**Background**

A distributor supplies film crews who work along ridges, coasts and quarries. They want a ready-built long-range FPV quadcopter on ten-inch propellers, flown through goggles and filming with an action camera. It sells 800 a year.

**Goals**

- Hover for 15 minutes on 80% of one pack.
- Hold a total thrust of three times the take-off weight, and cruise at 890 W.
- Let the pilot's camera be set before a flight to any angle from 5 to 40 degrees upward.
- Feed the action camera with 5 V, at least 1 A, by USB-C.
- Change a propeller with one spanner, and reach the board plugs with one hex key.

**Constraints**

- Mass without pack and action camera: 1.3 kg at most.
- With propellers and antennas on and the pack off, it fits a case space of 650 x 600 x 100 mm.
- The frame carries 35 N upward at any rotor, and a 10 g landing.
- Dry weather, dust, -5 to 40 °C.
- Pack: six cells, 22.2 V, 5.6 Ah, 0.88 kg, with an XT90 plug and 20 x 2 mm straps.
- Action camera: 0.16 kg, up to 72 mm wide, with two fingers for a three-prong fork with 3.1 mm gaps and an M5 screw.
- The goggles fix the video set. Its camera is 20 mm wide, with M2 threads 16 mm apart on each side. Its module is 33.5 mm square and 13 mm high, with M2 threads on a 25.5 mm square. Its two antennas have SMA threads and are 121 mm long.
- Cost to build: 650 euros at most, without pack and action camera.
- The maker runs a general light-engineering shop with lathes, mills, routers, lasers, press brakes, saws, welding, powder and filament printers and moulding presses. It buys castings, forgings, extrusions, rubber goods and assembled circuit boards.

# The design

**What the rotors must deliver**

I design for 1.08 kg of craft, 0.88 kg of pack and 0.16 kg of camera, or 2.12 kg at take-off. Each rotor then lifts 2.12 x 9.81 / 4 = 5.2 N in hover. Momentum theory asks 34 W for that from a 254 mm disc. At an estimated rotor efficiency of 58% it is 59 W, or 0.09 N m at 6,100 rpm.

Thrust and torque both grow with the square of speed, so three times the weight needs 0.28 N m a motor. A 900 rpm/V outrunner gives 0.0106 N m/A, and so 0.32 N m at 30 A. At 55 A it gives 0.58 N m, or about 33 N of thrust. The 35 N in the brief, for which I size the frame, is only 6% above that estimate. The peak thrust must be measured before release, and the current limit lowered if it exceeds 35 N.

**Placing four discs around a camera**

The case leaves 396 mm between motors across the craft and 346 mm along it. A square layout on a 414 mm diagonal would fit, with 293 mm each way. But it brings the front discs to within 31 mm of the centreline at the camera fork, and a 72 mm camera reaches 36 mm.

I keep the diagonal and stretch the layout sideways, to 320 by 262.7 mm. The discs now stay 52 mm off the centreline at the fork. The price is a gap of only 8.5 mm between front and rear propeller tips.

Upright video antennas would stand about 155 mm high, so I rake them 19.5 degrees above level. The tallest point is then 82 mm.

**Arms that stand on edge**

A strip 20 mm wide and 4 mm thick, laid flat, is the simple arm. Its second moment of area is 20 x 4³ / 12 = 107 mm⁴, and it blocks the propeller's wash. The same 4 mm plate on edge, cut to a lattice with 2.2 mm chords, has 348 mm⁴ at its 11 mm tip and about 1,350 mm⁴ near its 20 mm root.

Each arm gets two such plates, 10 degrees to either side of its axis. They close in on a milled channel under the motor and spread at the body, so landing loads from front or side become push and pull. The plates are flat and can be turned over, so one outer and one inner outline serve all four corners.

At 35 N each plate lifts 17.5 N. At the inner plate's last post that is 17.5 x 153 / 17.5 = 153 N in a chord of 8.8 mm², or 17 MPa.

**Getting the arm's moment into the body**

The body is a belly plate and a deck, 20 mm apart. Screws alone would have to hold the arm's moment by friction. Each plate's root therefore has a tab above and below, which sits in a slot of the deck and a pocket of the belly with 0.05 mm of play.

The inner plate's tabs take 17.5 x 166 / 21 = 138 N each. On an end face of 4 x 1 mm that is 35 MPa. Root blocks and M3 screws clamp the joint. The printed side panels stop 0.2 mm short of the deck, so they carry none of this load.

**Aluminium, and where the money goes**

Carbon laminate would suit the plates. It is about as stiff as aluminium and weighs 1.6 against 2.7 g/cm³, but the sheet costs several times as much. The mass limit has room, so the cost aim decides for 6061-T6: routed plates, with milled, turned or sawn fittings, all anodised.

Side panels, guards, nose panels and tail block have ducts, pegs and spring leaves, and many differ left from right. At 800 a year a mould for each would not pay, so they are sintered from PA12 powder. The canopy would fill much of a powder bed every time, so it earns a mould, in ASA with 1.6 mm walls. The propellers are moulded in glass-filled nylon.

**The motor's bearings and bell**

The stator is bought wound, 31 mm across and 10 mm high. The motor base is turned with a hollow post for two 5 x 11 x 5 mm bearings. A mild steel flux ring with 14 magnets is pressed onto an aluminium cap. The air gap is only 0.2 mm, so the cap's spigot and bore are turned in one chucking.

A shoulder on the shaft rests on the upper bearing. An O-ring under the lower one is squeezed from 1 to 0.8 mm and takes out the play. The shaft slides in both bearings, so the bell goes on and off by hand, but all thrust passes through that O-ring.

**Aiming the pilot's camera**

A servo would add mass and wiring for a setting made before flight. The camera turns on its two lower screws instead, and the two upper ones run in arc slots of 16 mm radius, from 3 to 48 degrees. At 10 g the 16 g camera pulls with 1.6 N, about 9 mm from the pivot. The clamped screws must hold 1.6 x 9 / 16 = 0.9 N by friction. At a friction of 0.3 that takes 3 N of clamp, and an M2 screw tightened to 0.05 N m gives about 125 N. The camera's cable lies in waves that give it slack.

**Boards, heat and plugs**

The speed controller lies under the flight controller, on four M3 screws with silicone grommets. Its low switches press 2 mm gap pads to 1.7 mm against an aluminium heat spreader. The spreader stands 2.4 mm off the belly on nuts, so a 2 mm pack strap passes beneath it.

Three leads run from each motor along the inner plate, through a bonded cover. A small board under the deck makes 5 V, 1.5 A for the action camera, and its socket looks down through the belly.

Plugs of unlike supply have unlike numbers of ways: 2 and 12 for pack voltage, 5 for 12 V, 4 and 6 for 5 V. A wrong plug cannot put pack voltage on a receiver.

**A plate between pack and stone**

The craft lands on its pack, so a sharp stone would meet a lithium cell first. A plate of the belly's 2.5 mm sheet, 150 x 56 mm and 55 g, therefore lies under the pack. At 10 g a stone under its middle pushes with 2.12 x 98.1 = 208 N and bends it with 208 x 150 / 8 = 3,900 N mm. Across the 50 mm between its notches that is 75 MPa. A 1 mm sheet would see 470 MPa and fold.

The pack's two straps run round pack and plate and lie in the notches, so the plate comes off with the pack. With the pack off, they hold it against the rubber pad, where the model shows it.

**Building and opening it**

Motors and arms are built first. The arms are set in the belly's pockets, then come the boards, nose, tail and side panels. The deck closes over the upper tabs, and canopy, antennas and propellers follow.

For service, two M3 screws and two finger catches free the canopy, and a hatch in the deck opens onto the flight controller's plugs. The same 2 mm key undoes the left side guard, whose window holds the end of the port board, and then the deck, which carries both small boards.

**Check against the brief**

- Hover, 15 minutes: to be tested. 236 W at the shafts is about 300 W from the pack, so 80% of 124 Wh gives 20 minutes, or about 18 at the 2.24 kg named under mass.
- Thrust, three times the weight: 3.4 by the torque above, or 3.2 at 2.24 kg; to be tested.
- Cruise at 890 W: 40 A through a 90 A plug; heating to be tested.
- Tilt: met, 3 to 48 degrees.
- USB-C supply: met by rating, 1.5 A.
- Tools: met, with an 8 mm spanner and a 2 mm key.
- Mass, 1.3 kg: to be weighed on the first craft. The design mass is 1.08 kg, but a rough sum of the pieces comes to 1.2 kg, which leaves 0.1 kg for the main fuse named below. Take-off is then 2.24 kg, and the hover and landing loads above grow by 6%.
- Case: met, 574 x 517 x 82 mm.
- 35 N at a rotor: plates and tabs pass, with 17 and 35 MPa by the sums above against a yield of about 240 MPa; motor seat and O-ring to be tested.
- 10 g landing: to be tested.
- Weather: to be tested. There are no seals beyond the bearing shields.
- Pack, cameras and antennas: interfaces met, with an XT90 plug, strap ways of at least 21.5 x 2.4 mm, 3.1 mm fork gaps, M2 holes 16 and 25.5 mm apart and SMA jacks. The pack's size has to be asked for.
- Cost, 650 euros at most: not shown. Pieces, bought parts and assembly must be priced for 800 a year before release. Aluminium sheet, shared arm outlines and printed panels serve it.

Weak spots, which stay open:

- At 890 W, 80% of the pack lasts under 7 minutes, so long range needs slower flight. Whether that serves the film crews is a question for the distributor.
- Full thrust may lift the bell by an estimated 0.15 mm on its O-ring. If the test at 35 N shows wear or rubbing, a shimmed solid spacer must replace the ring.
- The craft lands on its pack, and a stone that pierces a lithium cell can start a fire. Before release, the plate under the pack must be tested in a 10 g landing on a sharp stone. It must also be checked to cover the pack, whose size the brief doesn't give.
- Changing an arm plate means undoing the deck's 18 screws, and motor leads are soldered. The brief sets no repair time, so the distributor still has to say if this will do.
- There is no main switch; unplugging isolates the craft. The radio's arming switch, or loss of its link, stops the motors first, so no hand need reach between turning propellers. A crash that shorts the leads between plug and speed controller could still start a fire. That calls for a main fuse at the plug, a need that is missed: the model doesn't have one. A bolted fuse for 90 A is about 40 mm long, and the two leads already take 12 of the 15 mm between the rear root blocks. Before release, its place, its hold and the way of both leads have to be worked out, and it must be tested to carry both the steady 90 A and the 120 A burst allowed in flight, and to open on a short.

design.py (build123d, millimetres) builds the pieces and their assembly, and ends with product, the parts list, where each made piece names the folder of its shop programs. Its other words: bodies: what moves as one, the first standing still; joins: how the copies of a body hold; joints: a tree, each at 0 in the pose drawn; holds_by: the pair that keeps a setting, or hand, or load; stops: copies that meet at the end of a range; cables: drawn only; order: each copy with the way it comes from, and how far; show: about six seconds of the product at work; yearly: how many are made in a year; spec: the ratings, loads, sizes and flows of such a product; drives: what moves each axis; tools: tool points with their payload; balances: it walks, flies, swims or balances. Part 1 of 3:

FILE: design.py
"""Ten-inch long-range FPV quadcopter with truss arms. The nose points to -y, the craft's left to +x."""

from functools import cache
from math import atan2, cos, degrees, radians, sin, sqrt, tan

from build123d import *


# ---- Layout ----
WHEELBASE, MOTOR_X = 414, 160
MOTOR_Y = sqrt((WHEELBASE / 2) ** 2 - MOTOR_X**2)
CORNERS = {"front left": (1, -1), "front right": (-1, -1), "rear right": (-1, 1), "rear left": (1, 1)}
SIDES = (1, -1)
ARM_ANGLE, ARM_SPREAD = 26, 10  # the arm from x, and each truss from the arm
BELLY_Z, BELLY_T, BOX_H, DECK_T = 11.5, 2.5, 20, 1.5
FLOOR_Z = BELLY_Z + BELLY_T
DECK_Z = FLOOR_Z + BOX_H
DECK_TOP = DECK_Z + DECK_T
HULL = [(-203, 12.8), (-60, 30.2), (-18, 47.5), (18, 47.5), (79, 28.3), (127, 22)]  # y, half width
M2_CLEAR, M3_CLEAR, M3_SINK, PRINT_PLAY = 2.2, 3.2, 6.8, 0.3
WALL_H = BOX_H - 0.2  # printed walls stay short of the deck, which bears on metal only

# ---- Trusses: s runs from the motor's axis toward the body ----
TRUSS_T, TRUSS_OFFSET, TRUSS_TIP, TIP_H, TIP_FLAT = 4, 16.4, -11, 11, 14
CHORD, WEB, WINDOW_R = 2.2, 2, 0.8
TIP_SCREWS, TIP_SCREW_H, TIP_WINDOW = (-5.3, 9.7), 5.2, (5, 4.2)
OUTER_POSTS, OUTER_ROOT = (19.7, 33.5, 48.5, 64.5, 82, 99.7, 118.7, 136.5), 146.3
INNER_POSTS, INNER_ROOT = (15.5, 28, 42.5, 58, 75, 92.5, 111, 130.5, 153), 165
ROOT_OVERHANG, ROOT_SCREW_PITCH = 4.5, 6.4
TAB_L, TAB_H, TAB_DEPTH, TAB_PLAY, TAB_RELIEF, TAB_SLOT_R = 7, 1.3, 1.4, 0.05, 1.6, 1.1  # a tab in belly and deck locates each root and takes its moment
BLOCK_L, BLOCK_T, BLOCK_R, BLOCK_PITCH, BLOCK_THREAD = 15, 8, 2, 7.6, 7.5
SEAT_T, SEAT_WALL, SEAT_BACK, SEAT_NOTCH, SEAT_BORE = 3, 4, -13, (5, 3), 8
SEAT_Z = FLOOR_Z + TIP_H
SEAT_FRONT = TRUSS_OFFSET * sin(radians(ARM_SPREAD)) - TRUSS_TIP * cos(radians(ARM_SPREAD))
COVER_S, COVER_L, COVER_H, COVER_T, COVER_WALL, COVER_Z = 47, 81, 10, 4.2, 0.8, 22.2

# ---- Motor, size 3110: heights from the seat ----
BOLT_CIRCLE, LEG_W, LEG_H, LEG_REACH, LEG_BLEND = 19, 7.4, 5, 13.4, 6
POST_D, POST_H, SHOULDER_D, POST_BORE = 13, 19.5, 14.6, 9
POST_FLAT, FLAT_TURN = 6.1, 45  # a flat clocks the stator, so that its leads leave between two legs
BEARING_D, BEARING_BORE, BEARING_W, LOWER_BEARING = 11, 5, 5, 2.5  # 685ZZ
BOND, LEAD_IN = 0.04, 0.3  # the stator is bonded on its post, with this much play
BEARING_SEAT, POST_FIT = BEARING_D - 0.015, POST_D - BOND  # the bearings are pressed in
JOURNAL_PLAY = 0.01  # the shaft slides in the bearings, so that the O-ring preloads them and the bell goes on and off by hand
PRELOAD_CORD, PRELOAD_GAP, WASHER_T = 1, 0.8, 0.5  # an O-ring 5 x 1 under the lower bearing, squeezed by a fifth
STATOR_D, STATOR_H, STATOR_Z, TEETH, TOOTH_W, END_TURN = 31, 10, 8.5, 12, 2.6, 2.2
AIR_GAP, MAGNET_T, MAGNETS, MAGNET_ARC = 0.2, 1.5, 14, 22
FINGER_W, FINGER_L, RING_PRESS = 1, 2, 0.05  # the cap's spigot is pressed into the flux ring, and ends in fingers that space the magnets
RING_BORE = STATOR_D + 2 * (AIR_GAP + MAGNET_T)
BELL_D, RING_Z, RING_KNEE, RING_TOP, RING_TOP_D = 37.5, 7, 16.5, 21, 36.2
CAP_UNDER, CAP_RIM, CAP_RIM_D, CAP_TOP, CAP_HUB_D, CAP_RECESS = 21.3, 22.8, 35.2, 25, 17, 32.4
SPOKES, SPOKE_W, SPOKE_TURN, VENT_RADII, VENT_R, RIM_NOTCH = 6, 2.2, 15, (9.5, 15.8), 1.4, 1.4
SERRATIONS, SERRATION_DEPTH, SERRATION_FROM = 24, 0.4, 4.6  # vee grooves in the seat, whose edges bite into the propeller's hub
SHAFT_SEAT, SHAFT_SHOULDER, SHAFT_COLLAR, COLLAR_Z, PRESS = 5.5, 6.8, 9.5, 20, 0.02
SHAFT_TOP, SHAFT_THREAD, SHAFT_TAP, SHAFT_CENTRE, PROPELLER_NUT_H = 41, 10, 7, 1.6, 5.8

# ---- Propeller 10 x 5 x 3 ----
BLADES, HUB_D, HUB_H, HUB_BORE = 3, 18, 8, 5.05
HUB_POCKET, HUB_RIB = (4.6, 6.4, 5.8), 4  # inner radius, outer radius, depth; a rib stands behind each blade
LEADING_LAND, TRAILING_LAND = 0.7, 0.6
BLADE = [  # radius, leading edge, trailing edge, height of mid chord, pitch angle, thickness
    (5.5, 6.8, -6.8, 3.7, 12, 5.6), (9, 6.1, -5.9, 3.8, 20, 4.5), (13, 6.3, -6.1, 4.3, 28, 3.5),  # the root flares into the hub
    (18, 6.8, -7, 4.8, 31, 3.2), (30, 7.3, -10.4, 5.3, 28.5, 3.0), (42, 7.4, -12.2, 5.3, 25, 2.7),
    (60, 7, -11.3, 5.2, 18.6, 2.3), (80, 5.5, -10.3, 5.0, 14.2, 2.0), (100, 2.9, -9.5, 4.7, 11.4, 1.7), (127, -3.1, -8.5, 4.1, 9, 1.1)]
BLADE_RADII, TIP_R = (5.5, 9, 13, 18, 26, *range(37, 128, 10)), 5.5

# ---- Centre box ----
PANEL_INSET, PANEL_T, BELLY_HALF, BELLY_NOSE, BELLY_TAIL = 0.6, 1.8, 44.8, -127, 140
BELLY_VENTS, MIDDLE_VENT, SPARE_HOLES = [(0, -85, 14), (0, -55, 14)], 15, [(32, 42), (27, 55)]
HEX_VENTS, HEX_R = [(0, -112, 11), (12, 40, 13), (-12, 40, 13), (0, 60.5, 17), (0, 91, 15.5)], 2  # x, y, across the corners
BELLY_SLOT = (23.2, 48, 2.6)  # x, length, width
STRAP_WINDOW = [(29.5, -11.3), (33, -11.3), (37, -4), (37, 4), (33, 11.3), (29.5, 11.3)]  # for a 20 x 2 strap, which runs under the heat spreader; a second one runs through the rear panels' slots
BELLY_POCKETS = [  # the left halves of the pockets in the belly's inner face
    [(15, -95), (22.5, -88), (26, -60), (29, -48), (29, -33), (17, -22)], [(11.5, 113), (11.5, 134)]]
SIDE_POCKET, POCKET_DEPTH, POCKET_R, VIDEO_BOSS = [(3, 22), (17, 22), (29, 33), (29, 66), (3, 66)], 1.5, 3.2, 6
PAD_T, PAD_HALF, PAD_FRONT, PAD_REAR, PAD_POINT, PAD_WING, PAD_NOTCH, PAD_R = 3, 21, -37.5, 93.5, 103, (27, 9.5), (10.5, 24), 1
PACK_PLATE, PACK_PLATE_Y, PACK_PLATE_R, STRAP_NOTCH = (56, 150), 20, 4, (3, 21.5)  # of the belly's sheet; the notches, so deep and so wide, take the pack's two straps
DECK_NOSE, DECK_INSET, DECK_LEAD_HOLE = -135, 1.9, (15, 91, 6)
DECK_WINDOWS = [  # left halves; the largest is the hatch over the stack's plugs
    [(7, -131), (7, -114)], [(8, -96), (8, -77)], [(19, -72), (26, -47)], [(12, -36), (28, -10), (28, 10), (12, 36)], [(9, 48), (9, 68)], [(19, 74), (18, 85)], [(11, 113), (11, 121)]]
FRONT_PANEL, REAR_PANEL, SCOOP, STRAP_SLOT = (-99.5, -36.5), (37.5, 99.5), (-59, -44.5, 13.5), (68, 89.5, 3)
AIR_RAMP, AIR_OUTLET, OUTLET_HEIGHTS = (80, 95, 2.2), 2.7, (5, 17.5)  # the rear panel sinks from y to y, so deep, toward an outlet so wide
FRONT_PEGS, REAR_PEGS, PEG_D, PEG_HOLE, PEG_L, PEG_DEPTH, PEG_INSET = (-94, -41.5), (48, 92.5), 2, 2.3, 1.5, 1.8, 4.6
GUARD_X, GUARD_T, GUARD_HALF, GUARD_FOOT, LUG_T, GUARD_SCREW = 45, 2.5, 22, 17.5, 3, (40.5, 10)
STANDOFF_D, STANDOFF_THREAD, TAIL_POST = 5, 7.5, (17, 121.5)

# ---- Canopy ----
CANOPY_WALL, SHOULDER_Z, CROWN, FLANK_HALF = 1.6, 37.4, 0.4, 30.2
CREASE = [  # y, half width, height
    (-203, 11.9, 46.9), (-178, 11.9, 49.3), (-150, 11.7, 52.9), (-120, 11.4, 56.8), (-90, 11, 60.3), (-60, 10.6, 63.8), (-30, 10.1, 66.8),
    (-8, 9.6, 68.6), (15, 9, 69.2), (40, 8.1, 67.5), (62, 7.3, 64), (90, 5.9, 58.2), (127, 3.4, 49.5)]
FIN = [(14, 68.6), (44, 70), (64, 69.5), (96, 68.1), (124, 66.2), (130, 64.5), (124.3, 58), (126.6, 49)]
FIN_HALF = (2.2, 1.3)  # at the foot and at the crest
RED_SLOTS, RED_FIRST, RED_LAST = 11, (22, 5.6, 11, 16.3), (85.5, 3, 8.4, 13.4)  # y, length, inner x, outer x
RED_SLANT, INLAY_SUNK = 2.2, 0.5
INLAY_T, INLAY_RIM, INLAY_PLAY, GLUE_LINE = 1.1, 1.5, 0.2, 0.05
GILLS, GILL_Y, GILL_PITCH, GILL_W, GILL_SLANT = 4, -164.5, 5.9, 2.6, 4.5
CATCH_Y, CATCH_W, CATCH_FOOT, CATCH_TOP, BUTTON_PROUD, BUTTON_SLIT = -81, 14, 23.5, 31, 1.4, 0.6
CATCH_T, CATCH_INSET, BARB, BARB_RAMP, CATCH_ROOM, BUTTON_LEAF = 1.3, 1.6, 0.85, 2.5, 4.4, (6, 1)  # the canopy's tab lies behind the panel's button, whose leaf is so long and thick
HORNS = [(-203, 14.8), (-191, 14.8), (-178, 12.3)]  # y, half width: ledges over the cheeks' tops, which run out into the flanks
CANOPY_POCKET, CANOPY_SEAT = 6.4, 2.1

# ---- Nose: outlines are (y, z) ----
CHEEK_X, CHEEK_T, NOSE_PANEL_T = 10, 3, 2
CHEEK_OUT = CHEEK_X + CHEEK_T + NOSE_PANEL_T
NOSE_HEAD = [(-194, 17.5), (-202, 10.3), (-210.5, 10.3), (-217.5, 17), (-217.5, 29.5), (-206.5, 45), (-191, 45), (-178.5, DECK_Z)]
CHEEK_FRONT = [(-213.5, 14), (-213.5, 34)]  # the cheeks stand back behind the nose panels
CHEEK_END, CHEEK_SCREW, CHEEK_THREAD = -117, (12.5, -120.5), 7.5
RAIL = [(-182, 20.3), (-131, 16), (-124, 19.5)]  # top of the raised lower rail
NOSE_GILLS, NOSE_GILL_Y, NOSE_GILL_PITCH, NOSE_GILL_W, NOSE_GILL_SLANT = 4, -160.5, 6, 3.2, 0.52
NOSE_GROOVE = (-215.2, 22.8, 11, 1.2, 0.8)  # y, z, length, width, depth
NOSE_SCOOP = [(-137, 31), (-132.5, 29), (-126, 28.5), (-126, 21), (-131.5, 18.3), (-143, 19.2)]
MOUNT_SCREWS, CROSS_POST = [(-202, 39.8), (-194.5, 39.8)], (-187.5, 20.7)
PRONG_T, PRONG_GAP, PRONG_R, PRONG_EYE, MOUNT_TOP, MOUNT_BOSS = 3, 3.1, 7.5, (-198, 56), 45, (11, 2.2)
PIVOT, CAMERA_PITCH, TILT, TILT_RANGE = (-209.5, 16), 16, 42, (3, 48)
CAMERA_W, CAMERA_H, CAMERA_L, LENS_D, LENS_FRONT = 20, 23.3, 25.55, 21, 19.5  # the O4 Pro camera's own sizes
DAMPER_T, DAMPER_ROOM, RELIEF_CORNER = 0.6, 0.5, (-190.5, 35.7)  # each damper is squeezed in a relief in its cheek

# ---- Tail and antennas ----
TAIL_FRONT, TAIL_REAR, TAIL_STEP, TAIL_TOP, TAIL_WALL = 114.2, 138.5, 27.5, 38.5, 2.5
TAIL_RECESS, TAIL_SUNK, TAIL_PROW = [(16.5, 127), (12.3, 130.8), (1.8, 131.3), (0, 133.8)], 1, [(3.2, 132), (0, 136.5)]  # left halves
ANTENNA_AT, ANTENNA_RAKE, ANTENNA_SPLAY = (8.8, 136.4, 34.1), 19.5, 8.4
SMA_D, SMA_FLATS, SMA_FACE, SMA_WALL = 6.35, 8, -2.2, 2.5  # SMA bulkhead, 1/4-36
XT90, XT90_Z, XT90_EARS = (21.5, 10.4), 20.7, 14  # XT90 panel plug
DIPOLE_L, DIPOLE_U, DIPOLE_Z, DIPOLE_D = 147, 21, 17, 5
DIPOLE_GRIP, LEAD_WAY = 0.3, (1.6, 4.5)  # the holder squeezes the dipole's soft body; a keyway, so wide and so far from the axis, passes its lead
HOLDER_W, HOLDER_END, HOLDER_Z, HOLDER_WALL, TONGUE_T = 22, 26, (10.5, 23.5), 1.8, 2

# ---- Electronics ----
BOARD_T, SMALL_BOARD_T, STACK_PITCH, STACK_HOLE = 1.6, 1, 30.5, 4
GROMMET_D, GROMMET_LOW, GROMMET_HIGH, PRESS_NUT_H, PRESS_NUT_HOLE = 6.5, 2.7, 3.1, 1.5, 4.2
GROMMET_H = GROMMET_LOW + BOARD_T + GROMMET_HIGH
STACK_NUT_H, SPREADER_SIZE, SPREADER_T, SWITCH_SIZE, SWITCH_Y, GAP_PAD_T = 2.4, (46, 52), 1, (5, 6, 1), 23.2, 2  # the gap pads are squeezed to 1.7
SPREADER_Z = FLOOR_Z + STACK_NUT_H
ESC_SIZE, ESC_TAB, FC_SIZE = (47, 62), (29, 42), (39, 42)
ESC_Z = SPREADER_Z + SPREADER_T + GROMMET_LOW
FC_Z = ESC_Z + GROMMET_H
PHASE_X, PHASE_Y, PHASE_HOLE, BATTERY_PAD, BATTERY_HOLE = (20.2, 14.4, 8.6), 28.6, 1.8, (10.3, 37.8), 3.4
CAPACITOR_D, CAPACITOR_L, CAPACITOR_Y, CAPACITOR_LEGS, CAPACITOR_PAD_Y = 12.5, 20, 45.5, 5, 39
PORT_SIZE, PORT_X, PORT_DROP, PORT_HOLES = (19, 23), 37, 5, [(-5.5, 8.3), (-5.5, -8.3)]
PORT_Z = DECK_Z - PORT_DROP - SMALL_BOARD_T
OUTLET_SIZE, OUTLET_Y, OUTLET_DROP, OUTLET_HOLES = (32, 20), BELLY_VENTS[0][1], 10, [(12.5, 6.5), (-12.5, -6.5)]  # its socket looks down through the belly's front vent
OUTLET_Z = DECK_Z - OUTLET_DROP - SMALL_BOARD_T
VIDEO_SIZE, VIDEO_H, VIDEO_PITCH, VIDEO_Y, SPACER_H = 33.5, 13, 25.5, -55, 2
GPS_SIZE, GPS_H, GPS_Y, CRADLE_WALL, CRADLE_EAR = 22, 8, 58, 1.5, 16
RECEIVER, RECEIVER_Y = (16, 22, 4), 99
SOCKET_H, PLUG_END = 2.9, 4.2  # JST SH, side entry
ESC_SOCKETS = {"link": (12, -20, 0, 270)}  # ways, x, y, turn; unturned, the mouth looks to -y
# Sockets with unlike supplies have unlike numbers of ways: 12 and 2 carry the pack's voltage, 5 carries 12 V, 4 and 6 carry 5 V
FC_SOCKETS = {"link": (12, -16, 0, 270), "port": (6, 16, 0, 90), "video": (5, -5.5, -17.5, 0), "outlet": (2, 5.5, -17.5, 0), "gps": (6, 5, 17.5, 180), "receiver": (4, -5.5, 17.5, 180)}
PORT_SOCKETS, PORT_USB = {"port": (6, -6, 0, 270)}, (6.8, 0, 90)
OUTLET_SOCKETS, OUTLET_USB_H = {"outlet": (2, 7.5, -6, 180)}, 9.25

BASE = (Align.CENTER, Align.CENTER, Align.MIN)
HANG = (Align.CENTER, Align.CENTER, Align.MAX)
UP, DOWN = (0, 0, 1), (0, 0, -1)


# ---- Places and outlines ----
def half_width(y):
    """Half the hull's width at y."""
    (y0, w0), (y1, w1) = next(((a, b) for a, b in zip(HULL, HULL[1:]) if y <= b[0]), HULL[-2:])
    return w0 + (w1 - w0) * (y - y0) / (y1 - y0)


def hull_line(y0, y1, inset):
    """The hull's left edge from y0 to y1, drawn in by inset."""
    return [(half_width(y) - inset, y) for y in (y0, *(y for y, _ in HULL if y0 < y < y1), y1)]


def smooth(rows, at):
    """A row between those of a table, on a smooth curve through them; the first column is the argument."""
    k = max(i for i, row in enumerate(rows[:-1]) if row[0] <= at or i == 0)
    near = lambda i: (rows[max(i - 1, 0)], rows[min(i + 1, len(rows) - 1)])
    step = rows[k + 1][0] - rows[k][0]
    t = (at - rows[k][0]) / step
    p, q = ([(v - u) * step / (b[0] - a[0]) for u, v in zip(a, b)] for a, b in (near(k), near(k + 1)))
    return [(1 + 2 * t) * (1 - t) ** 2 * u + t * (1 - t) ** 2 * m + t * t * (3 - 2 * t) * v + t * t * (t - 1) * n for u, v, m, n in zip(rows[k], rows[k + 1], p, q)][1:]


def both_sides(points):
    """A closed outline from its left half."""
    return [*points, *((-x, y) for x, y in reversed(points) if x)]


def pair(x, y):
    return [(side * x, y) for side in SIDES]


def square(pitch, y=0):
    return [(sx * pitch / 2, y + sy * pitch / 2) for sx, sy in CORNERS.values()]


def hex_corners(x, y, across):
    return [(x + across / 2 * cos(radians(a)), y + across / 2 * sin(radians(a))) for a in range(0, 360, 60)]


def outline(points, radius=0):
    """A polygon with rounded corners, as a sketch."""
    if sum(a[0] * b[1] - a[1] * b[0] for a, b in zip(points, [*points[1:], points[0]])) < 0:
        points = points[::-1]
    with BuildSketch() as sketch:
        Polygon(*points, align=None)
        if radius:
            fillet(sketch.vertices(), radius)
    return sketch.sketch


def facing(point, way):
    """A place at point whose z axis looks along way."""
    return Plane(origin=point, z_dir=way).location


def arm(corner):
    """On the floor under a motor, x outward along its arm."""
    sx, sy = corner
    return Location((sx * MOTOR_X, sy * MOTOR_Y, 0), degrees(atan2(sy * sin(radians(ARM_ANGLE)), sx * cos(radians(ARM_ANGLE)))))


def flank(side, s, off, z):
    """On an arm's side: s along its truss, off from the motor's axis; x toward the body, z outward through the truss."""
    inward, out = Vector(-cos(radians(ARM_SPREAD)), side * sin(radians(ARM_SPREAD))), Vector(sin(radians(ARM_SPREAD)), side * cos(radians(ARM_SPREAD)))
    return Plane(origin=inward * s + out * off + Vector(0, 0, z), x_dir=inward, z_dir=out).location


def on_truss(corner, outer, s, off, z):
    return arm(corner) * flank(corner[0] * corner[1] * (1 if outer else -1), s, off, z)


def catch_place(side):
    """On the canopy's rim at a catch: x outward, y along the rim."""
    return Location((side * half_width(CATCH_Y), CATCH_Y, 0), 90 - side * (90 + degrees(atan2(HULL[1][1] - HULL[0][1], HULL[1][0] - HULL[0][0]))))


def upright(place):
    """The same place, turned so that its y axis points up."""
    return place if Plane(place).y_dir.Z > 0 else place * Rot(180, 0, 0)


ROOTS = [(corner, outer, OUTER_ROOT if outer else INNER_ROOT) for corner in CORNERS.values() for outer in (True, False)]
BLOCK_SCREWS = [tuple(on_truss(c, outer, s + k * BLOCK_PITCH / 2, TRUSS_OFFSET - BLOCK_T / 2, 0).position)[:2] for c, outer, s in ROOTS for k in SIDES]
BELLY_SCREWS = [*BLOCK_SCREWS, *pair(*CHEEK_SCREW), *pair(*TAIL_POST)]
DECK_SCREWS = [*BLOCK_SCREWS, *pair(*CHEEK_SCREW)]
GUARD_SCREWS = [*pair(*GUARD_SCREW), *pair(GUARD_SCREW[0], -GUARD_SCREW[1])]
STACK = square(STACK_PITCH)
SWITCHES = [(sx * x, sy * SWITCH_Y) for sx, sy in CORNERS.values() for x in PHASE_X]
PEGS = [p for y in (*FRONT_PEGS, *REAR_PEGS) for p in pair(half_width(y) - PEG_INSET, y)]
MOTOR_BOLTS = [(BOLT_CIRCLE / 2 * cos(radians(a)), BOLT_CIRCLE / 2 * sin(radians(a))) for a in range(0, 360, 90)]
PORT_SCREWS = [(PORT_X + x, y) for x, y in PORT_HOLES]
OUTLET_SCREWS = [(x, OUTLET_Y + y) for x, y in OUTLET_HOLES]
CRADLE_SCREWS = pair(CRADLE_EAR, GPS_Y)
TABS = [Plane(on_truss(c, outer, s + ROOT_OVERHANG - TAB_L / 2, TRUSS_OFFSET + TRUSS_T / 2, 0)) for c, outer, s in ROOTS]


def tab_slots():
    """The slots' ends locate the trusses' tabs; their round corners lie beside them."""
    with BuildSketch() as slots:
        with Locations(*(Plane(tab.origin, tab.x_dir, (0, 0, 1)).location for tab in TABS)):
            RectangleRounded(TAB_L + TAB_PLAY, TRUSS_T + 2 * TAB_SLOT_R, TAB_SLOT_R)
    return slots.sketch


# ---- Arms ----
def truss(posts, root, first_rises, tip_bay):
    """A lattice plate, x along it and y up."""
    full, end = root - BLOCK_L / 2, root + ROOT_OVERHANG
    top = lambda s: TIP_H + (BOX_H - TIP_H) * (s - TIP_FLAT) / (full - TIP_FLAT)
    with BuildPart() as part:
        with BuildSketch():
            add(outline([(TRUSS_TIP, 0), (end, 0), (end, BOX_H), (full, BOX_H), (TIP_FLAT, TIP_H), (TRUSS_TIP, TIP_H)]))
            with BuildSketch() as tabs:
                with Locations((end - TAB_L / 2, BOX_H / 2)):
                    Rectangle(TAB_L, BOX_H + 2 * TAB_H)
                chamfer(tabs.vertices(), LEAD_IN)
            with Locations(*((end - TAB_L - TAB_RELIEF, y) for y in (0, BOX_H))):
                Circle(TAB_RELIEF, mode=Mode.SUBTRACT)
            for k, (a, b) in enumerate(zip(posts, posts[1:])):
                a, b = a + WEB / 2, b - WEB / 2
                low_a, low_b, high_a, high_b = (a, CHORD), (b, CHORD), (a, top(a) - CHORD), (b, top(b) - CHORD)
                brace = (low_a, high_b) if (k % 2 == 0) == first_rises else (high_a, low_b)
                with BuildSketch(mode=Mode.SUBTRACT) as bay:
                    add(outline([low_a, low_b, high_b, high_a]))
                    with Locations((Vector(brace[0]) + Vector(brace[1])) / 2):
                        Rectangle(2 * (b - a), WEB, rotation=degrees(atan2(brace[1][1] - brace[0][1], b - a)), mode=Mode.SUBTRACT)
                    fillet(bay.vertices(), WINDOW_R)
            with Locations((sum(TIP_SCREWS) / 2, TIP_SCREW_H)):
                RectangleRounded(*TIP_WINDOW, WINDOW_R, mode=Mode.SUBTRACT)
            if tip_bay:
                with Locations((posts[0] - WEB / 2 - tip_bay / 2, TIP_H / 2)):
                    RectangleRounded(tip_bay, TIP_H - 2 * CHORD, WINDOW_R, mode=Mode.SUBTRACT)
        extrude(amount=TRUSS_T / 2, both=True)
        with Locations(*((s, TIP_SCREW_H) for s in TIP_SCREWS), *((root, BOX_H / 2 + k * ROOT_SCREW_PITCH / 2) for k in SIDES)):
            Hole(M3_CLEAR / 2)
    return part.part


def make_outer_truss():
    return truss(OUTER_POSTS, OUTER_ROOT, first_rises=False, tip_bay=4.2)


def make_inner_truss():
    return truss(INNER_POSTS, INNER_ROOT, first_rises=True, tip_bay=0)


def seat_half(u, inset=0):
    """Half the motor seat's width at u along the arm."""
    return (TRUSS_OFFSET - inset) / cos(radians(ARM_SPREAD)) - u * tan(radians(ARM_SPREAD))


def seat_plan(back, front, inset=0):
    return [(back, -seat_half(back, inset)), (front, -seat_half(front, inset)), (front, seat_half(front, inset)), (back, seat_half(back, inset))]


def make_motor_seat():
    """A wedge-shaped channel that bridges two truss tips; its top is z = 0."""
    with BuildPart() as part:
        extrude(outline(seat_plan(SEAT_BACK, SEAT_FRONT)), -TIP_H)
        with BuildSketch(Plane.XY.offset(-SEAT_T)):
            add(outline(seat_plan(SEAT_BACK - 1, SEAT_FRONT + 1, SEAT_WALL)))
        extrude(amount=-TIP_H, mode=Mode.SUBTRACT)
        for side in SIDES:
            with Locations(flank(side, sum(TIP_SCREWS) / 2, TRUSS_OFFSET - SEAT_WALL / 2, -TIP_H)):
                Box(SEAT_NOTCH[0], 2 * SEAT_NOTCH[1], SEAT_WALL + 1, mode=Mode.SUBTRACT)
            with Locations(*(flank(side, s, TRUSS_OFFSET, TIP_SCREW_H - TIP_H) for s in TIP_SCREWS)):
                Cylinder(1.5, SEAT_WALL + 1, align=HANG, mode=Mode.SUBTRACT)  # M3
        Hole(SEAT_BORE / 2)
        with Locations(*MOTOR_BOLTS):
            Hole(M3_CLEAR / 2)
    return part.part


def make_root_block():
    """Ties a truss to belly and deck."""
    with BuildPart() as part:
        Box(BLOCK_L, BOX_H, BLOCK_T)
        fillet(part.edges().filter_by(Axis.Y).group_by(Axis.Z)[0], BLOCK_R)  # the leads pass these edges
        with GridLocations(0, ROOT_SCREW_PITCH, 1, 2):
            Hole(1.5)  # M3
        with BuildSketch(Plane.XZ):
            with GridLocations(BLOCK_PITCH, 0, 2, 1):
                Circle(1.25)
        extrude(amount=BOX_H / 2, both=True, mode=Mode.SUBTRACT)
        with Locations(*(facing((k * BLOCK_PITCH / 2, end * BOX_H / 2, 0), (0, end, 0)) for k in SIDES for end in SIDES)):
            Cylinder(1.5, BLOCK_THREAD, align=HANG, mode=Mode.SUBTRACT)  # M3
    return part.part


def make_lead_cover():
    with BuildPart() as part:
        with BuildSketch(Plane.YZ):
            RectangleRounded(COVER_H, COVER_T, 1)
            RectangleRounded(COVER_H - 2 * COVER_WALL, COVER_T - 2 * COVER_WALL, 1 - COVER_WALL, mode=Mode.SUBTRACT)
        extrude(amount=COVER_L)
    return part.part


def make_dipole_holder():
    """An open box on the arm's end, with a tongue under the motor seat."""
    low, high = HOLDER_Z
    front, tongue = SEAT_FRONT + 0.3, SEAT_Z - SEAT_T
    with BuildPart() as part:
        with BuildSketch(Plane.XY.offset(low)):
            with Locations(((front + HOLDER_END) / 2, 0)):
                RectangleRounded(HOLDER_END - front, HOLDER_W, 1.2)
                Rectangle(HOLDER_END - front - 2 * HOLDER_WALL, HOLDER_W - 2 * HOLDER_WALL, mode=Mode.SUBTRACT)
        extrude(amount=high - low)
        with BuildSketch(Plane.XY.offset(low)):
            add(outline(seat_plan(SEAT_BORE / 2 + 1, front + 0.5, SEAT_WALL + 0.25)))
        extrude(amount=tongue - low)
        with BuildSketch(Plane.XY.offset(low)):
            add(outline(seat_plan(0, front, SEAT_WALL + 0.25 + HOLDER_WALL)))
        extrude(amount=tongue - TONGUE_T - low, mode=Mode.SUBTRACT)
        with Locations((BOLT_CIRCLE / 2, 0, tongue)):
            Hole(1.7)
        with Locations(facing((DIPOLE_U, 0, DIPOLE_Z), (0, 1, 0))):
            Cylinder((DIPOLE_D - DIPOLE_GRIP) / 2, HOLDER_W, mode=Mode.SUBTRACT)
        with Locations((DIPOLE_U - LEAD_WAY[1] / 2, 0, DIPOLE_Z)):
            Box(LEAD_WAY[1], HOLDER_W, LEAD_WAY[0], mode=Mode.SUBTRACT)
        with Locations(facing((front, 0, DIPOLE_Z), (1, 0, 0))):
            Cylinder(2, 2 * HOLDER_WALL + 1, mode=Mode.SUBTRACT)  # for the coaxial lead
    return part.part


# ---- Motor ----
def turned(points):
    """A section (radius, height) to revolve about z."""
    return Plane.XZ * outline(points)


def base_plan():
    with BuildSketch() as plan:
        for turn in (0, 90):
            SlotOverall(2 * LEG_REACH, LEG_W, rotation=turn)
        Rectangle(2 * (LEG_W / 2 + LEG_BLEND), 2 * (LEG_W / 2 + LEG_BLEND))
        with GridLocations(LEG_W + 2 * LEG_BLEND, LEG_W + 2 * LEG_BLEND, 2, 2):
            Circle(LEG_BLEND, mode=Mode.SUBTRACT)
    return plan.sketch


def make_motor_base():
    with BuildPart() as part:
        extrude(base_plan(), LEG_H)
        Cylinder(SHOULDER_D / 2, STATOR_Z, align=BASE)
        Cylinder(POST_FIT / 2, POST_H, align=BASE)
        chamfer(part.edges().group_by(Axis.Z)[-1], LEAD_IN)
        with Locations(Location((0, 0, STATOR_Z), FLAT_TURN) * Pos(POST_FLAT, 0)):
            Box(1, POST_D, POST_H, align=(Align.MIN, Align.CENTER, Align.MIN), mode=Mode.SUBTRACT)
        Hole(POST_BORE / 2)
        for z0, z1 in ((0, LOWER_BEARING + BEARING_W), (POST_H - BEARING_W, POST_H)):
            with Locations((0, 0, z0)):
                Cylinder(BEARING_SEAT / 2, z1 - z0, align=BASE, mode=Mode.SUBTRACT)
        chamfer([e for e in part.edges().filter_by(GeomType.CIRCLE) if abs(e.radius - BEARING_SEAT / 2) < 0.01 and not 1 < e.center().Z < POST_H - 1], LEAD_IN)
        with Locations(*MOTOR_BOLTS):
            Hole(1.5)  # M3
    return part.part


def cap_vents():
    with BuildSketch() as vents:
        Circle(VENT_RADII[1])
        Circle(VENT_RADII[0], mode=Mode.SUBTRACT)
        with PolarLocations(BELL_D / 4, SPOKES, SPOKE_TURN):
            Rectangle(BELL_D / 2, SPOKE_W, mode=Mode.SUBTRACT)
        fillet(vents.vertices(), VENT_R)
    return vents.sketch


CAP_FOOT, SPIGOT_R = STATOR_Z + STATOR_H - FINGER_L, (RING_BORE + RING_PRESS) / 2
CAP_TOP_SIDE = [(CAP_HUB_D / 2, CAP_TOP), (CAP_HUB_D / 2 + 0.8, CAP_TOP - 0.8), (CAP_RIM_D / 2, CAP_RIM), (RING_TOP_D / 2, RING_TOP)]
CAP_SPIGOT = [(SPIGOT_R, RING_TOP), (SPIGOT_R, CAP_FOOT + LEAD_IN), (SPIGOT_R - LEAD_IN, CAP_FOOT)]
CAP_HOLLOW = [(CAP_RECESS / 2, CAP_FOOT), (CAP_RECESS / 2, CAP_UNDER), (SHAFT_SEAT / 2 + LEAD_IN, CAP_UNDER), (SHAFT_SEAT / 2, CAP_UNDER + LEAD_IN)]
RING_OUTSIDE = [(RING_TOP_D / 2, RING_TOP), (BELL_D / 2, RING_KNEE), (BELL_D / 2, RING_Z + LEAD_IN), (BELL_D / 2 - LEAD_IN, RING_Z)]
RING_INSIDE = [(RING_BORE / 2 + LEAD_IN, RING_TOP), (RING_BORE / 2, RING_TOP - LEAD_IN), (RING_BORE / 2, RING_Z)]


def make_bell_cap():
    with BuildPart() as part:
        revolve(turned([*CAP_TOP_SIDE, *CAP_SPIGOT, *CAP_HOLLOW, (SHAFT_SEAT / 2, CAP_TOP)]), Axis.Z)
        extrude(cap_vents(), CAP_TOP, mode=Mode.SUBTRACT)
        with BuildSketch(Plane.XY.offset(CAP_FOOT)):
            Circle(BELL_D / 2)
            with PolarLocations(SPIGOT_R, MAGNETS):
                Rectangle(4, FINGER_W, mode=Mode.SUBTRACT)
        extrude(amount=FINGER_L, mode=Mode.SUBTRACT)
        vee = Plane.YZ * outline([(0, CAP_TOP - SERRATION_DEPTH), (2 * SERRATION_DEPTH, CAP_TOP + SERRATION_DEPTH), (-2 * SERRATION_DEPTH, CAP_TOP + SERRATION_DEPTH)])
        with BuildPart(mode=Mode.PRIVATE) as groove:
            extrude(vee, VENT_RADII[0] - SERRATION_FROM, dir=(1, 0, 0))
        with PolarLocations(SERRATION_FROM, SERRATIONS):
            add(groove.part, mode=Mode.SUBTRACT)
        with Locations((0, 0, CAP_RIM - RIM_NOTCH)):
            with PolarLocations(RING_TOP_D / 2, SPOKES, SPOKE_TURN):
                Cone(0, 2 * RIM_NOTCH, 2 * RIM_NOTCH, align=BASE, mode=Mode.SUBTRACT)
    return part.part


def make_flux_ring():
    with BuildPart() as part:
        revolve(turned([*RING_OUTSIDE, *RING_INSIDE[::-1]]), Axis.Z)
    return part.part


SHAFT_FOOT = LOWER_BEARING - PRELOAD_GAP  # the end screw seats its washer here, so that only the O-ring loads the bearings
SHAFT_R, SEAT_R, SHAFT_DRILLED = BEARING_BORE / 2, (SHAFT_SEAT + PRESS) / 2, SHAFT_TAP + 1.5
JOURNAL_R = (BEARING_BORE - JOURNAL_PLAY) / 2
SHAFT_JOURNAL = [(JOURNAL_R - LEAD_IN, SHAFT_FOOT), (JOURNAL_R, SHAFT_FOOT + LEAD_IN), (JOURNAL_R, POST_H), (SHAFT_SHOULDER / 2, POST_H), (SHAFT_SHOULDER / 2, COLLAR_Z), (SHAFT_COLLAR / 2, COLLAR_Z)]
SHAFT_NOSE = [(SHAFT_R - 0.5, SHAFT_TOP), (SHAFT_R, SHAFT_TOP - 0.5), (SHAFT_R, CAP_TOP - 0.3), (SEAT_R, CAP_TOP - 0.8), (SEAT_R, CAP_UNDER), (SHAFT_COLLAR / 2, CAP_UNDER)]


def make_shaft():
    """The propeller nut draws the bell cap against the collar. Below the nut it is"""
    with BuildPart() as part:
        revolve(turned([(0, SHAFT_FOOT), *SHAFT_JOURNAL, *SHAFT_NOSE[::-1], (SHAFT_CENTRE / 2, SHAFT_TOP), (0, SHAFT_TOP - SHAFT_CENTRE / 2)]), Axis.Z)
        with Locations((0, 0, SHAFT_FOOT)):
            Cylinder(1.5, SHAFT_TAP, align=BASE, mode=Mode.SUBTRACT)  # M3
            Cylinder(1.25, SHAFT_DRILLED, align=BASE, mode=Mode.SUBTRACT)
    return part.part


def make_stator_core():
    with BuildPart() as part:
        with BuildSketch(Plane.XY.offset(STATOR_Z)):
            Circle(STATOR_D / 2)
            Circle(STATOR_D / 2 - 1, mode=Mode.SUBTRACT)
            with PolarLocations(STATOR_D / 2, TEETH, 180 / TEETH):
                Rectangle(3, 1.6, mode=Mode.SUBTRACT)  # slot openings
            with PolarLocations(11.2, TEETH):
                Rectangle(7.4, TOOTH_W)
            Circle(8.4)
            Circle(POST_D / 2, mode=Mode.SUBTRACT)
            with Locations((POST_FLAT + BOND / 2, 0)):
                Rectangle(1, 6, align=(Align.MIN, Align.CENTER))
        extrude(amount=STATOR_H)
    return part.part


LEAD_OUT = (13, 4.6)  # radius and height at which the three leads leave the winding


def make_stator_winding():
    middle = STATOR_Z + STATOR_H / 2
    with BuildPart() as coil:
        for radius, width in ((9, 4.5), (14, 6.2)):
            with BuildSketch(Plane.YZ.offset(radius)):
                with Locations((0, middle)):
                    RectangleRounded(width, STATOR_H + 2 * END_TURN, 1.9)
        loft()
        with Locations((11.5, 0, middle)):
            Box(6, TOOTH_W, STATOR_H, mode=Mode.SUBTRACT)
    with BuildPart() as part:
        with PolarLocations(0, TEETH):
            add(coil.part)
        with BuildSketch(Plane.XY.offset(STATOR_Z - END_TURN + 0.4)):  # the links from coil to coil
            Circle(10.6)
            Circle(9.4, mode=Mode.SUBTRACT)
        extrude(amount=1.2)
        with Locations((LEAD_OUT[0] - 1.4, 0, LEAD_OUT[1] + 0.4)):
            Box(2.8, 7, 3.6)
    return part.part


def make_magnet():
    with BuildPart() as part:
        with BuildSketch(Plane.XZ):
            with Locations((RING_BORE / 2 - 0.02, STATOR_Z)):
                Rectangle(MAGNET_T - 0.02, STATOR_H, align=(Align.MAX, Align.MIN))
        revolve(axis=Axis.Z, revolution_arc=MAGNET_ARC)
    return part.part


def ring(outside, bore, height):
    with BuildPart() as part:
        Cylinder(outside / 2, height, align=BASE)
        Hole(bore / 2)
    return part.part


def make_preload_ring():
    with BuildPart() as part:
        Torus((BEARING_BORE + PRELOAD_CORD) / 2, PRELOAD_CORD / 2)
    return part.part


def make_bearing_inner():
    return ring(6.9, BEARING_BORE, BEARING_W)


def make_bearing_outer():
    return ring(BEARING_D, 7.3, BEARING_W)


# ---- Propellers ----
AEROFOIL = [(0, 0), (0.06, 0.5), (0.16, 0.85), (0.33, 1), (0.55, 0.85), (0.78, 0.48), (1, 0)]  # along the chord, share of the thickness


def camber(radius, t):
    """y and z of the blade's middle surface, t of the way from the leading to the trailing edge."""
    lead, trail, middle, angle, _ = smooth(BLADE, radius)
    y = lead + (trail - lead) * t
    return y, middle + (y - (lead + trail) / 2) * tan(radians(angle)) + 0.04 * (lead - trail) * 4 * t * (1 - t)


def blade_section(radius, hand):
    back, face, along = [], [], [t for t, _ in AEROFOIL]
    for t, share in AEROFOIL:
        y, z = camber(radius, t)
        land = LEADING_LAND + (TRAILING_LAND - LEADING_LAND) * t
        half = (land + (smooth(BLADE, radius)[-1] - land) * share) / 2
        back.append(Vector(radius, hand * y, z + half))
        face.append(Vector(radius, hand * y, z - half))
    return Wire([Edge.make_spline(back, parameters=along), Edge.make_line(back[-1], face[-1]), Edge.make_spline(face, parameters=along), Edge.make_line(face[0], back[0])])


@cache
def blade(hand):
    """The edges keep a narrow land for the mould's parting"""
    tip, lead = BLADE[-1][0] - 0.2, BLADE[-1][1] + 2.2
    with BuildPart() as part:
        add(Solid.make_loft([blade_section(radius, hand) for radius in BLADE_RADII]))
        with BuildSketch() as corner:  # rounds the tip's leading corner
            add(outline([(tip - 1.6 * TIP_R, hand * (lead + 1.6)), (tip, hand * (lead - 1.6)), (tip, -hand * 15), (tip + 5, -hand * 15), (tip + 5, hand * (lead + 1.6))]))
            fillet(corner.vertices().sort_by_distance((tip, hand * lead))[0], TIP_R)
        extrude(amount=2 * HUB_H, mode=Mode.SUBTRACT)
    return part.part


def propeller(hand):
    """hand 1 turns anticlockwise from above."""
    inner, outer, deep = HUB_POCKET
    with BuildPart() as part:
        Cone(HUB_D / 2, HUB_D / 2 - 0.15, HUB_H, align=BASE)
        with PolarLocations(0, BLADES):
            add(blade(hand))
        Cone(HUB_BORE / 2 + 0.09, HUB_BORE / 2, HUB_H, align=BASE, mode=Mode.SUBTRACT)  # for the M5 shaft
        with BuildSketch():
            Circle(outer)
            Circle(inner, mode=Mode.SUBTRACT)
            with PolarLocations(HUB_D / 4, BLADES):
                Rectangle(HUB_D / 2, HUB_RIB, mode=Mode.SUBTRACT)
        extrude(amount=deep, taper=1, mode=Mode.SUBTRACT)
    return part.part


def make_propeller_ccw():
    return propeller(1)


def make_propeller_cw():
    return propeller(-1)


# ---- Centre box ----
def belly_pockets():
    """They leave the straps' ways, the capacitor's bed and the video module's feet at full height."""
    with BuildSketch() as pockets:
        for corners in (*map(both_sides, BELLY_POCKETS), *([(side * x, y) for x, y in SIDE_POCKET] for side in SIDES)):
            add(outline(corners, POCKET_R))
        with Locations(*square(VIDEO_PITCH, VIDEO_Y)):
            Circle(VIDEO_BOSS / 2, mode=Mode.SUBTRACT)
    return pockets.sketch


def make_belly_plate():
    edge = [(16, BELLY_NOSE), *hull_line(-112, -23, PANEL_INSET)[:-1], (BELLY_HALF, -23), (BELLY_HALF, 24.5), *hull_line(24.5, BELLY_TAIL, PANEL_INSET)[1:]]
    with BuildPart() as part:
        with BuildSketch():
            add(outline(both_sides(edge), 2))
            for x, y, d in (*BELLY_VENTS, (0, 0, MIDDLE_VENT)):
                with Locations((x, y)):
                    Circle(d / 2, mode=Mode.SUBTRACT)
            for vent in HEX_VENTS:
                add(outline(hex_corners(*vent), HEX_R), mode=Mode.SUBTRACT)
            with Locations(*pair(BELLY_SLOT[0], 0)):
                SlotOverall(*BELLY_SLOT[1:], rotation=90, mode=Mode.SUBTRACT)
            for side in SIDES:
                add(outline([(side * x, y) for x, y in STRAP_WINDOW], 1.1), mode=Mode.SUBTRACT)
        extrude(amount=BELLY_T)
        extrude(Plane.XY.offset(BELLY_T) * belly_pockets(), POCKET_DEPTH, dir=DOWN, mode=Mode.SUBTRACT)
        extrude(Plane.XY.offset(BELLY_T) * tab_slots(), TAB_DEPTH, dir=DOWN, mode=Mode.SUBTRACT)
        for places, d in ((square(VIDEO_PITCH, VIDEO_Y), M2_CLEAR), (GUARD_SCREWS, PRESS_NUT_HOLE), ([*STACK, *SPARE_HOLES], M3_CLEAR)):
            with Locations(*places):
                Hole(d / 2)
        with Locations(*(facing((x, y, 0), (0, 0, -1)) for x, y in BELLY_SCREWS)):
            CounterSinkHole(M3_CLEAR / 2, M3_SINK / 2, counter_sink_angle=90)
        with Locations(*((x, y, BELLY_T) for x, y in PEGS)):
            Hole(PEG_HOLE / 2, PEG_DEPTH)
    return part.part

def make_deck():
    with BuildPart() as part:
        with BuildSketch():
            add(outline(both_sides(hull_line(DECK_NOSE, HULL[-1][0] - DECK_INSET, DECK_INSET + 0.1)), 2))
            for corners in DECK_WINDOWS:
                add(outline(both_sides(corners), 3), mode=Mode.SUBTRACT)
            add(tab_slots(), mode=Mode.SUBTRACT)
            with Locations(*(catch_place(side) for side in SIDES)):
                RectangleRounded(2 * CATCH_ROOM, CATCH_W + 5, 2, mode=Mode.SUBTRACT)  # room for the canopy's catch to give
        extrude(amount=DECK_T)
        for places, d in (([*DECK_SCREWS, *pair(*TAIL_POST)], M3_CLEAR), ([*PORT_SCREWS, *OUTLET_SCREWS, *CRADLE_SCREWS], M2_CLEAR), (PEGS, PEG_HOLE), (pair(*DECK_LEAD_HOLE[:2]), DECK_LEAD_HOLE[2])):
            with Locations(*places):
                Hole(d / 2)
    return part.part


def make_heat_spreader():
    """Takes the heat of the speed controller's low switches to the belly, and keeps the battery strap off the board"""
    with BuildPart() as part:
        with BuildSketch():
            RectangleRounded(*SPREADER_SIZE, 2)
        extrude(amount=SPREADER_T)
        with Locations(*STACK):
            Hole(M3_CLEAR / 2)
    return part.part


def make_standoff():
    with BuildPart() as part:
        Cylinder(STANDOFF_D / 2, BOX_H, align=BASE)
        chamfer(part.edges().filter_by(GeomType.CIRCLE), 0.3)
        Hole(1.25)
        for z in (0, BOX_H - STANDOFF_THREAD):
            with Locations((0, 0, z)):
                Cylinder(1.5, STANDOFF_THREAD, align=BASE, mode=Mode.SUBTRACT)  # M3
    return part.part


PAD_EDGE = both_sides([(PAD_HALF, PAD_FRONT), (PAD_HALF, -PAD_NOTCH[1]), (PAD_NOTCH[0], -PAD_NOTCH[1]), (PAD_NOTCH[0], -PAD_WING[1]), (PAD_WING[0], -PAD_WING[1]), PAD_WING,
                       (PAD_NOTCH[0], PAD_WING[1]), PAD_NOTCH, (PAD_HALF, PAD_NOTCH[1]), (PAD_HALF, PAD_REAR), (0, PAD_POINT)])
PAD_VENTS = [hex_corners(x, y, across - 1 if x else across) for x, y, across in HEX_VENTS if y > PAD_FRONT]


def make_battery_pad():
    with BuildPart() as part:
        with BuildSketch():
            add(outline(PAD_EDGE, PAD_R))
            Circle(MIDDLE_VENT / 2, mode=Mode.SUBTRACT)
            for corners in PAD_VENTS:
                add(outline(corners, HEX_R), mode=Mode.SUBTRACT)
        extrude(amount=PAD_T)
    return part.part


def make_pack_plate():
    """Lies under the pack and keeps stones from its cells; the pack's straps hold it."""
    deep, wide = STRAP_NOTCH
    with BuildPart() as part:
        with BuildSketch():
            RectangleRounded(*PACK_PLATE, PACK_PLATE_R)
            with Locations(*((side * PACK_PLATE[0] / 2, y - PACK_PLATE_Y) for side in SIDES for y in (0, (STRAP_SLOT[0] + STRAP_SLOT[1]) / 2))):
                RectangleRounded(2 * deep, wide, 1.1, mode=Mode.SUBTRACT)
        extrude(amount=BELLY_T)
    return part.part


def side_wall(span, pegs):
    """A wall between belly and deck, on two pegged posts; z = 0 is the belly's top."""
    with BuildPart() as part:
        extrude(outline([*hull_line(*span, PANEL_INSET), *hull_line(*span, PANEL_INSET + PANEL_T)[::-1]]), WALL_H)
        for y in pegs:
            with Locations((half_width(y) - PEG_INSET, y)):
                with Locations((0.6, 0)):
                    Box(4.4, 3.4, WALL_H, align=BASE)
                with Locations((0, 0, -PEG_L)):
                    Cylinder(PEG_D / 2, BOX_H + 2 * PEG_L, align=BASE)
        chamfer([*part.edges().group_by(Axis.Z)[0], *part.edges().group_by(Axis.Z)[-1]], 0.3)
    return part.part


def button_plan():
    """A raised button on a leaf; the pip on its back pushes the canopy's barb out of the window."""
    (length, thick), end, pip = BUTTON_LEAF, CATCH_W / 2 + PRINT_PLAY, BARB - CATCH_INSET + 0.15
    front, root, face, back = BUTTON_SLIT - end, end + length + 0.5, -PANEL_INSET - 0.1, pip + 0.4
    return outline([(BUTTON_PROUD, front), (BUTTON_PROUD, end), (face, end + 2), (face, root), (face - thick, root), (face - thick, end), (back, end),
                    (back, 2), (pip, 1.5), (pip, -1.5), (back, -2), (back, front)])


def make_front_panel_left():
    y0, y1, high = SCOOP
    with BuildPart() as part:
        add(side_wall(FRONT_PANEL, FRONT_PEGS))
        vane = half_width(y1) - PANEL_INSET - 1
        extrude(outline([(vane, y1), (vane, y1 + 1.4), (23, y1 + 3.4), (23, y1 + 2)]), high)  # turns the air onto the video module
        with Locations((half_width(y0), (y0 + y1) / 2)):
            Box(20, y1 - y0, high, align=BASE, mode=Mode.SUBTRACT)
        with Locations(catch_place(1) * Pos(0, 0, CATCH_FOOT - FLOOR_Z - BUTTON_SLIT)):
            with Locations((0, BUTTON_LEAF[0] / 2)):
                Box(8, CATCH_W + 2 * PRINT_PLAY + BUTTON_LEAF[0], CATCH_TOP - CATCH_FOOT + BUTTON_SLIT + PRINT_PLAY, align=BASE, mode=Mode.SUBTRACT)  # the canopy's barb catches under this window's top
            with Locations((0.05 - CATCH_INSET, 0)):
                Box(2, CATCH_W + 2 * PRINT_PLAY, WALL_H, align=(Align.MAX, Align.CENTER, Align.MIN), mode=Mode.SUBTRACT)  # the way for its tab
        extrude(catch_place(1) * Pos(0, 0, CATCH_FOOT - FLOOR_Z) * button_plan(), CATCH_TOP - CATCH_FOOT + PRINT_PLAY - BUTTON_SLIT)
    return part.part


def make_rear_panel_left():
    (y0, y1, high), (start, end, sunk), (low, top) = STRAP_SLOT, AIR_RAMP, OUTLET_HEIGHTS
    wall = lambda y, inset: (half_width(y) - PANEL_INSET - inset, y)
    with BuildPart() as part:
        add(side_wall(REAR_PANEL, REAR_PEGS))
        extrude(outline([wall(start, 1), wall(end, 1), wall(end, sunk + PANEL_T), wall(start, PANEL_T)]), WALL_H)
        with BuildSketch(Plane.XY.offset(low)):
            add(outline([wall(start, 0), wall(end, sunk), wall(end, 5), wall(end + AIR_OUTLET, 5), wall(end + AIR_OUTLET, -1), wall(start, -1)]))
        extrude(amount=top - low, mode=Mode.SUBTRACT)
        with Locations((half_width(y0), (y0 + y1) / 2)):
            Box(20, y1 - y0, high, align=BASE, mode=Mode.SUBTRACT)
        with Locations((half_width(REAR_PANEL[1]), REAR_PANEL[1])):
            Box(8, 9, 3.5, align=BASE, mode=Mode.SUBTRACT)  # lets the dipole's lead out
    return part.part


def mirrored(left):
    with BuildPart() as part:
        mirror(left, Plane.YZ)
    return part.part


def make_front_panel_right():
    return mirrored(make_front_panel_left())


def make_rear_panel_right():
    return mirrored(make_rear_panel_left())


def make_side_guard():
    """Closes the box between the arms and reaches down beside the battery; x = 0 is its inner face."""
    x, y = GUARD_SCREW[0] - GUARD_X, GUARD_SCREW[1]
    with BuildPart() as part:
        with BuildSketch(Plane.YZ):
            add(outline(both_sides([(13, 0), (GUARD_FOOT, 4.5), (GUARD_FOOT, BELLY_Z), (GUARD_HALF, BELLY_Z), (GUARD_HALF, DECK_Z)]), 0.8))
        extrude(amount=GUARD_T)
        for end in SIDES:
            extrude(outline([(GUARD_T, end * HULL[3][0]), (GUARD_T, end * (GUARD_HALF + 1)), (GUARD_T - 1.8, end * (GUARD_HALF + 1))]), DECK_Z, mode=Mode.SUBTRACT)
            with BuildSketch(Plane.XY.offset(BELLY_Z)):
                with Locations((x + 0.5, end * y)):
                    RectangleRounded(10, 10, 1)
            extrude(amount=-LUG_T)
        with Locations(*(facing((x, end * y, BELLY_Z - LUG_T), (0, 0, -1)) for end in SIDES)):
            CounterSinkHole(1.7, M3_SINK / 2, LUG_T, 90)
    return part.part


def make_port_guard():
    with BuildPart() as part:
        add(make_side_guard())
        with BuildSketch(Plane.YZ):
            with Locations((0, PORT_Z - 0.3)):
                RectangleRounded(PORT_SIZE[1] + 0.6, 5.2, 0.4, align=(Align.CENTER, Align.MIN))
        extrude(amount=GUARD_T, mode=Mode.SUBTRACT)
    return part.part


def antenna_place(side):
    """Where a video antenna's nut begins; z along its stem."""
    x, y, z = ANTENNA_AT
    rake, splay = radians(ANTENNA_RAKE), radians(ANTENNA_SPLAY)
    return Plane(origin=(side * x, y, z), x_dir=(cos(splay), -side * sin(splay), 0), z_dir=(side * sin(splay) * cos(rake), cos(splay) * cos(rake), sin(rake))).location


def make_tail_block():
    """Carries the two antenna jacks and the battery plug."""
    end, wall = HULL[-1][0], TAIL_REAR - TAIL_WALL
    with BuildPart() as part:
        for back, top in ((TAIL_REAR, TAIL_STEP), (end, FLOOR_Z + WALL_H)):
            with BuildSketch(Plane.XY.offset(FLOOR_Z)):
                add(outline(both_sides(hull_line(TAIL_FRONT, back, PANEL_INSET)), 0.8))
            extrude(amount=top - FLOOR_Z)
        for z, half in ((TAIL_STEP, 21), (DECK_Z, 21), (TAIL_TOP, 16)):
            with BuildSketch(Plane.XY.offset(z)):
                add(outline(both_sides([(half, end + 0.3), (half - 3.5, 132.5)])))
        loft(ruled=True)
        extrude(Plane.XY.offset(TAIL_STEP) * outline(both_sides(TAIL_PROW)), TAIL_TOP - TAIL_STEP)
        with Locations(*(antenna_place(side) * Pos(0, 0, SMA_FACE) for side in SIDES)):
            Cylinder(5.8, 4.4, align=HANG)
        extrude(Plane.XY.offset(TAIL_TOP - TAIL_SUNK) * outline(both_sides(TAIL_RECESS)), 2 * TAIL_SUNK, mode=Mode.SUBTRACT)
        with Locations((0, TAIL_FRONT, FLOOR_Z)):
            Box(26, 2 * (end - TAIL_FRONT), BOX_H, align=BASE, mode=Mode.SUBTRACT)
        with Locations((0, (end - 1 + wall) / 2, FLOOR_Z)):
            Box(2 * XT90_EARS + 7.4, wall - end + 1, TAIL_STEP - FLOOR_Z - 1.3, align=BASE, mode=Mode.SUBTRACT)
        with BuildSketch(Plane.XZ.offset(-TAIL_REAR)):
            with Locations((0, XT90_Z)):
                Rectangle(XT90[0] + 0.4, XT90[1] + 0.4)
                with GridLocations(2 * XT90_EARS, 0, 2, 1):
                    Circle(1.45)
        extrude(amount=TAIL_WALL + 1, mode=Mode.SUBTRACT)
        with Locations(*(antenna_place(side) * Pos(0, 0, SMA_FACE) for side in SIDES)):
            Cylinder((SMA_D + PRINT_PLAY) / 2, 2 * SMA_WALL + 1, mode=Mode.SUBTRACT)
            Cylinder(5.8, 6, align=BASE, mode=Mode.SUBTRACT)
            add(hexagon(SMA_FLATS + PRINT_PLAY, -SMA_WALL - 12, -SMA_WALL), mode=Mode.SUBTRACT)  # keeps the jack from turning
        with Locations(*((x, y, DECK_Z) for x, y in pair(*TAIL_POST))):
            Hole((STANDOFF_D + PRINT_PLAY) / 2)
    return part.part


def make_gps_cradle():
    size = GPS_SIZE + 0.4
    with BuildPart() as part:
        with BuildSketch():
            SlotCenterToCenter(2 * CRADLE_EAR, 6)
        extrude(amount=2)
        with BuildSketch():
            RectangleRounded(size + 2 * CRADLE_WALL, size + 2 * CRADLE_WALL, 2)
        extrude(amount=6)
        with Locations((0, 0, CRADLE_WALL)):
            Box(size, size, 6, align=BASE, mode=Mode.SUBTRACT)
            with Locations((0, -size / 2)):
                Box(10, 6, 6, align=BASE, mode=Mode.SUBTRACT)
        with Locations(*pair(CRADLE_EAR, 0)):
            Hole(1.2)
    return part.part


# ---- Nose ----
def tilt_slot(width):
    with BuildSketch() as slot:
        with BuildLine() as arc:
            CenterArc(PIVOT, CAMERA_PITCH, 90 - TILT_RANGE[1], TILT_RANGE[1] - TILT_RANGE[0])
        SlotArc(arc.line.edge(), width)
    return slot.sketch


def chin(y):
    """The height of the cheek's lower edge at y."""
    (y0, z0), (y1, z1) = NOSE_HEAD[0], (BELLY_NOSE, BELLY_Z + 0.3)
    return z0 + (z1 - z0) * (y - y0) / (y1 - y0)


CHEEK_STEP = BELLY_NOSE - 0.3
CHEEK_OUTLINE = [*NOSE_HEAD[:3], *CHEEK_FRONT, *NOSE_HEAD[5:], (CHEEK_END, DECK_Z), (CHEEK_END, FLOOR_Z), (CHEEK_STEP - 1.2, FLOOR_Z), (CHEEK_STEP - 3, chin(CHEEK_STEP - 3))]
CHEEK_WINDOW = [(-161, 31.8), (RAIL[2][0] - 0.6, 31.8), (RAIL[2][0] - 0.6, 20), (-131.2, 16.6), (-168, 19.7)]


def panel_seat():
    """Where the cheek is thinned for the nose panel."""
    with BuildSketch() as seat:
        add(outline([(RAIL[0][0], 5), *RAIL, (RAIL[2][0], 50), (-220, 50), (-220, 5)]))
        fillet([v for v in seat.vertices() if 15 < v.Y < 20], 3.2)
    return seat.sketch


def camera_relief():
    """Where the cheek's inner face is sunk for the camera's damper."""
    y, z = RELIEF_CORNER
    return outline([(-222, 4), (y, 4), (y, z), (-222, z)], 3.2)


def make_cheek_left():
    with BuildPart() as part:
        with BuildSketch(Plane.YZ.offset(CHEEK_X)) as frame:
            add(outline(CHEEK_OUTLINE))
            fillet([v for v in frame.vertices() if v.X < CHEEK_END - 1 and v.Y > BELLY_Z + 1 or v.X < -200], 1.6)
            add(outline(CHEEK_WINDOW, 1.6), mode=Mode.SUBTRACT)
            add(tilt_slot(M2_CLEAR), mode=Mode.SUBTRACT)
            with Locations(PIVOT):
                Circle(M2_CLEAR / 2, mode=Mode.SUBTRACT)
            with Locations(*MOUNT_SCREWS, CROSS_POST):
                Circle(M3_CLEAR / 2, mode=Mode.SUBTRACT)
        extrude(amount=CHEEK_OUT - CHEEK_X)
        with BuildSketch(Plane.YZ.offset(CHEEK_OUT)):
            add(panel_seat())
        extrude(amount=-NOSE_PANEL_T, mode=Mode.SUBTRACT)
        extrude(Plane.YZ.offset(CHEEK_X) * camera_relief(), DAMPER_ROOM, mode=Mode.SUBTRACT)
        with Locations((*CHEEK_SCREW, FLOOR_Z)):
            Cylinder(1.25, BOX_H, align=BASE, mode=Mode.SUBTRACT)
            for z in (0, BOX_H - CHEEK_THREAD):
                with Locations((0, 0, z)):
                    Cylinder(1.5, CHEEK_THREAD, align=BASE, mode=Mode.SUBTRACT)  # M3
    return part.part


def make_cheek_right():
    return mirrored(make_cheek_left())
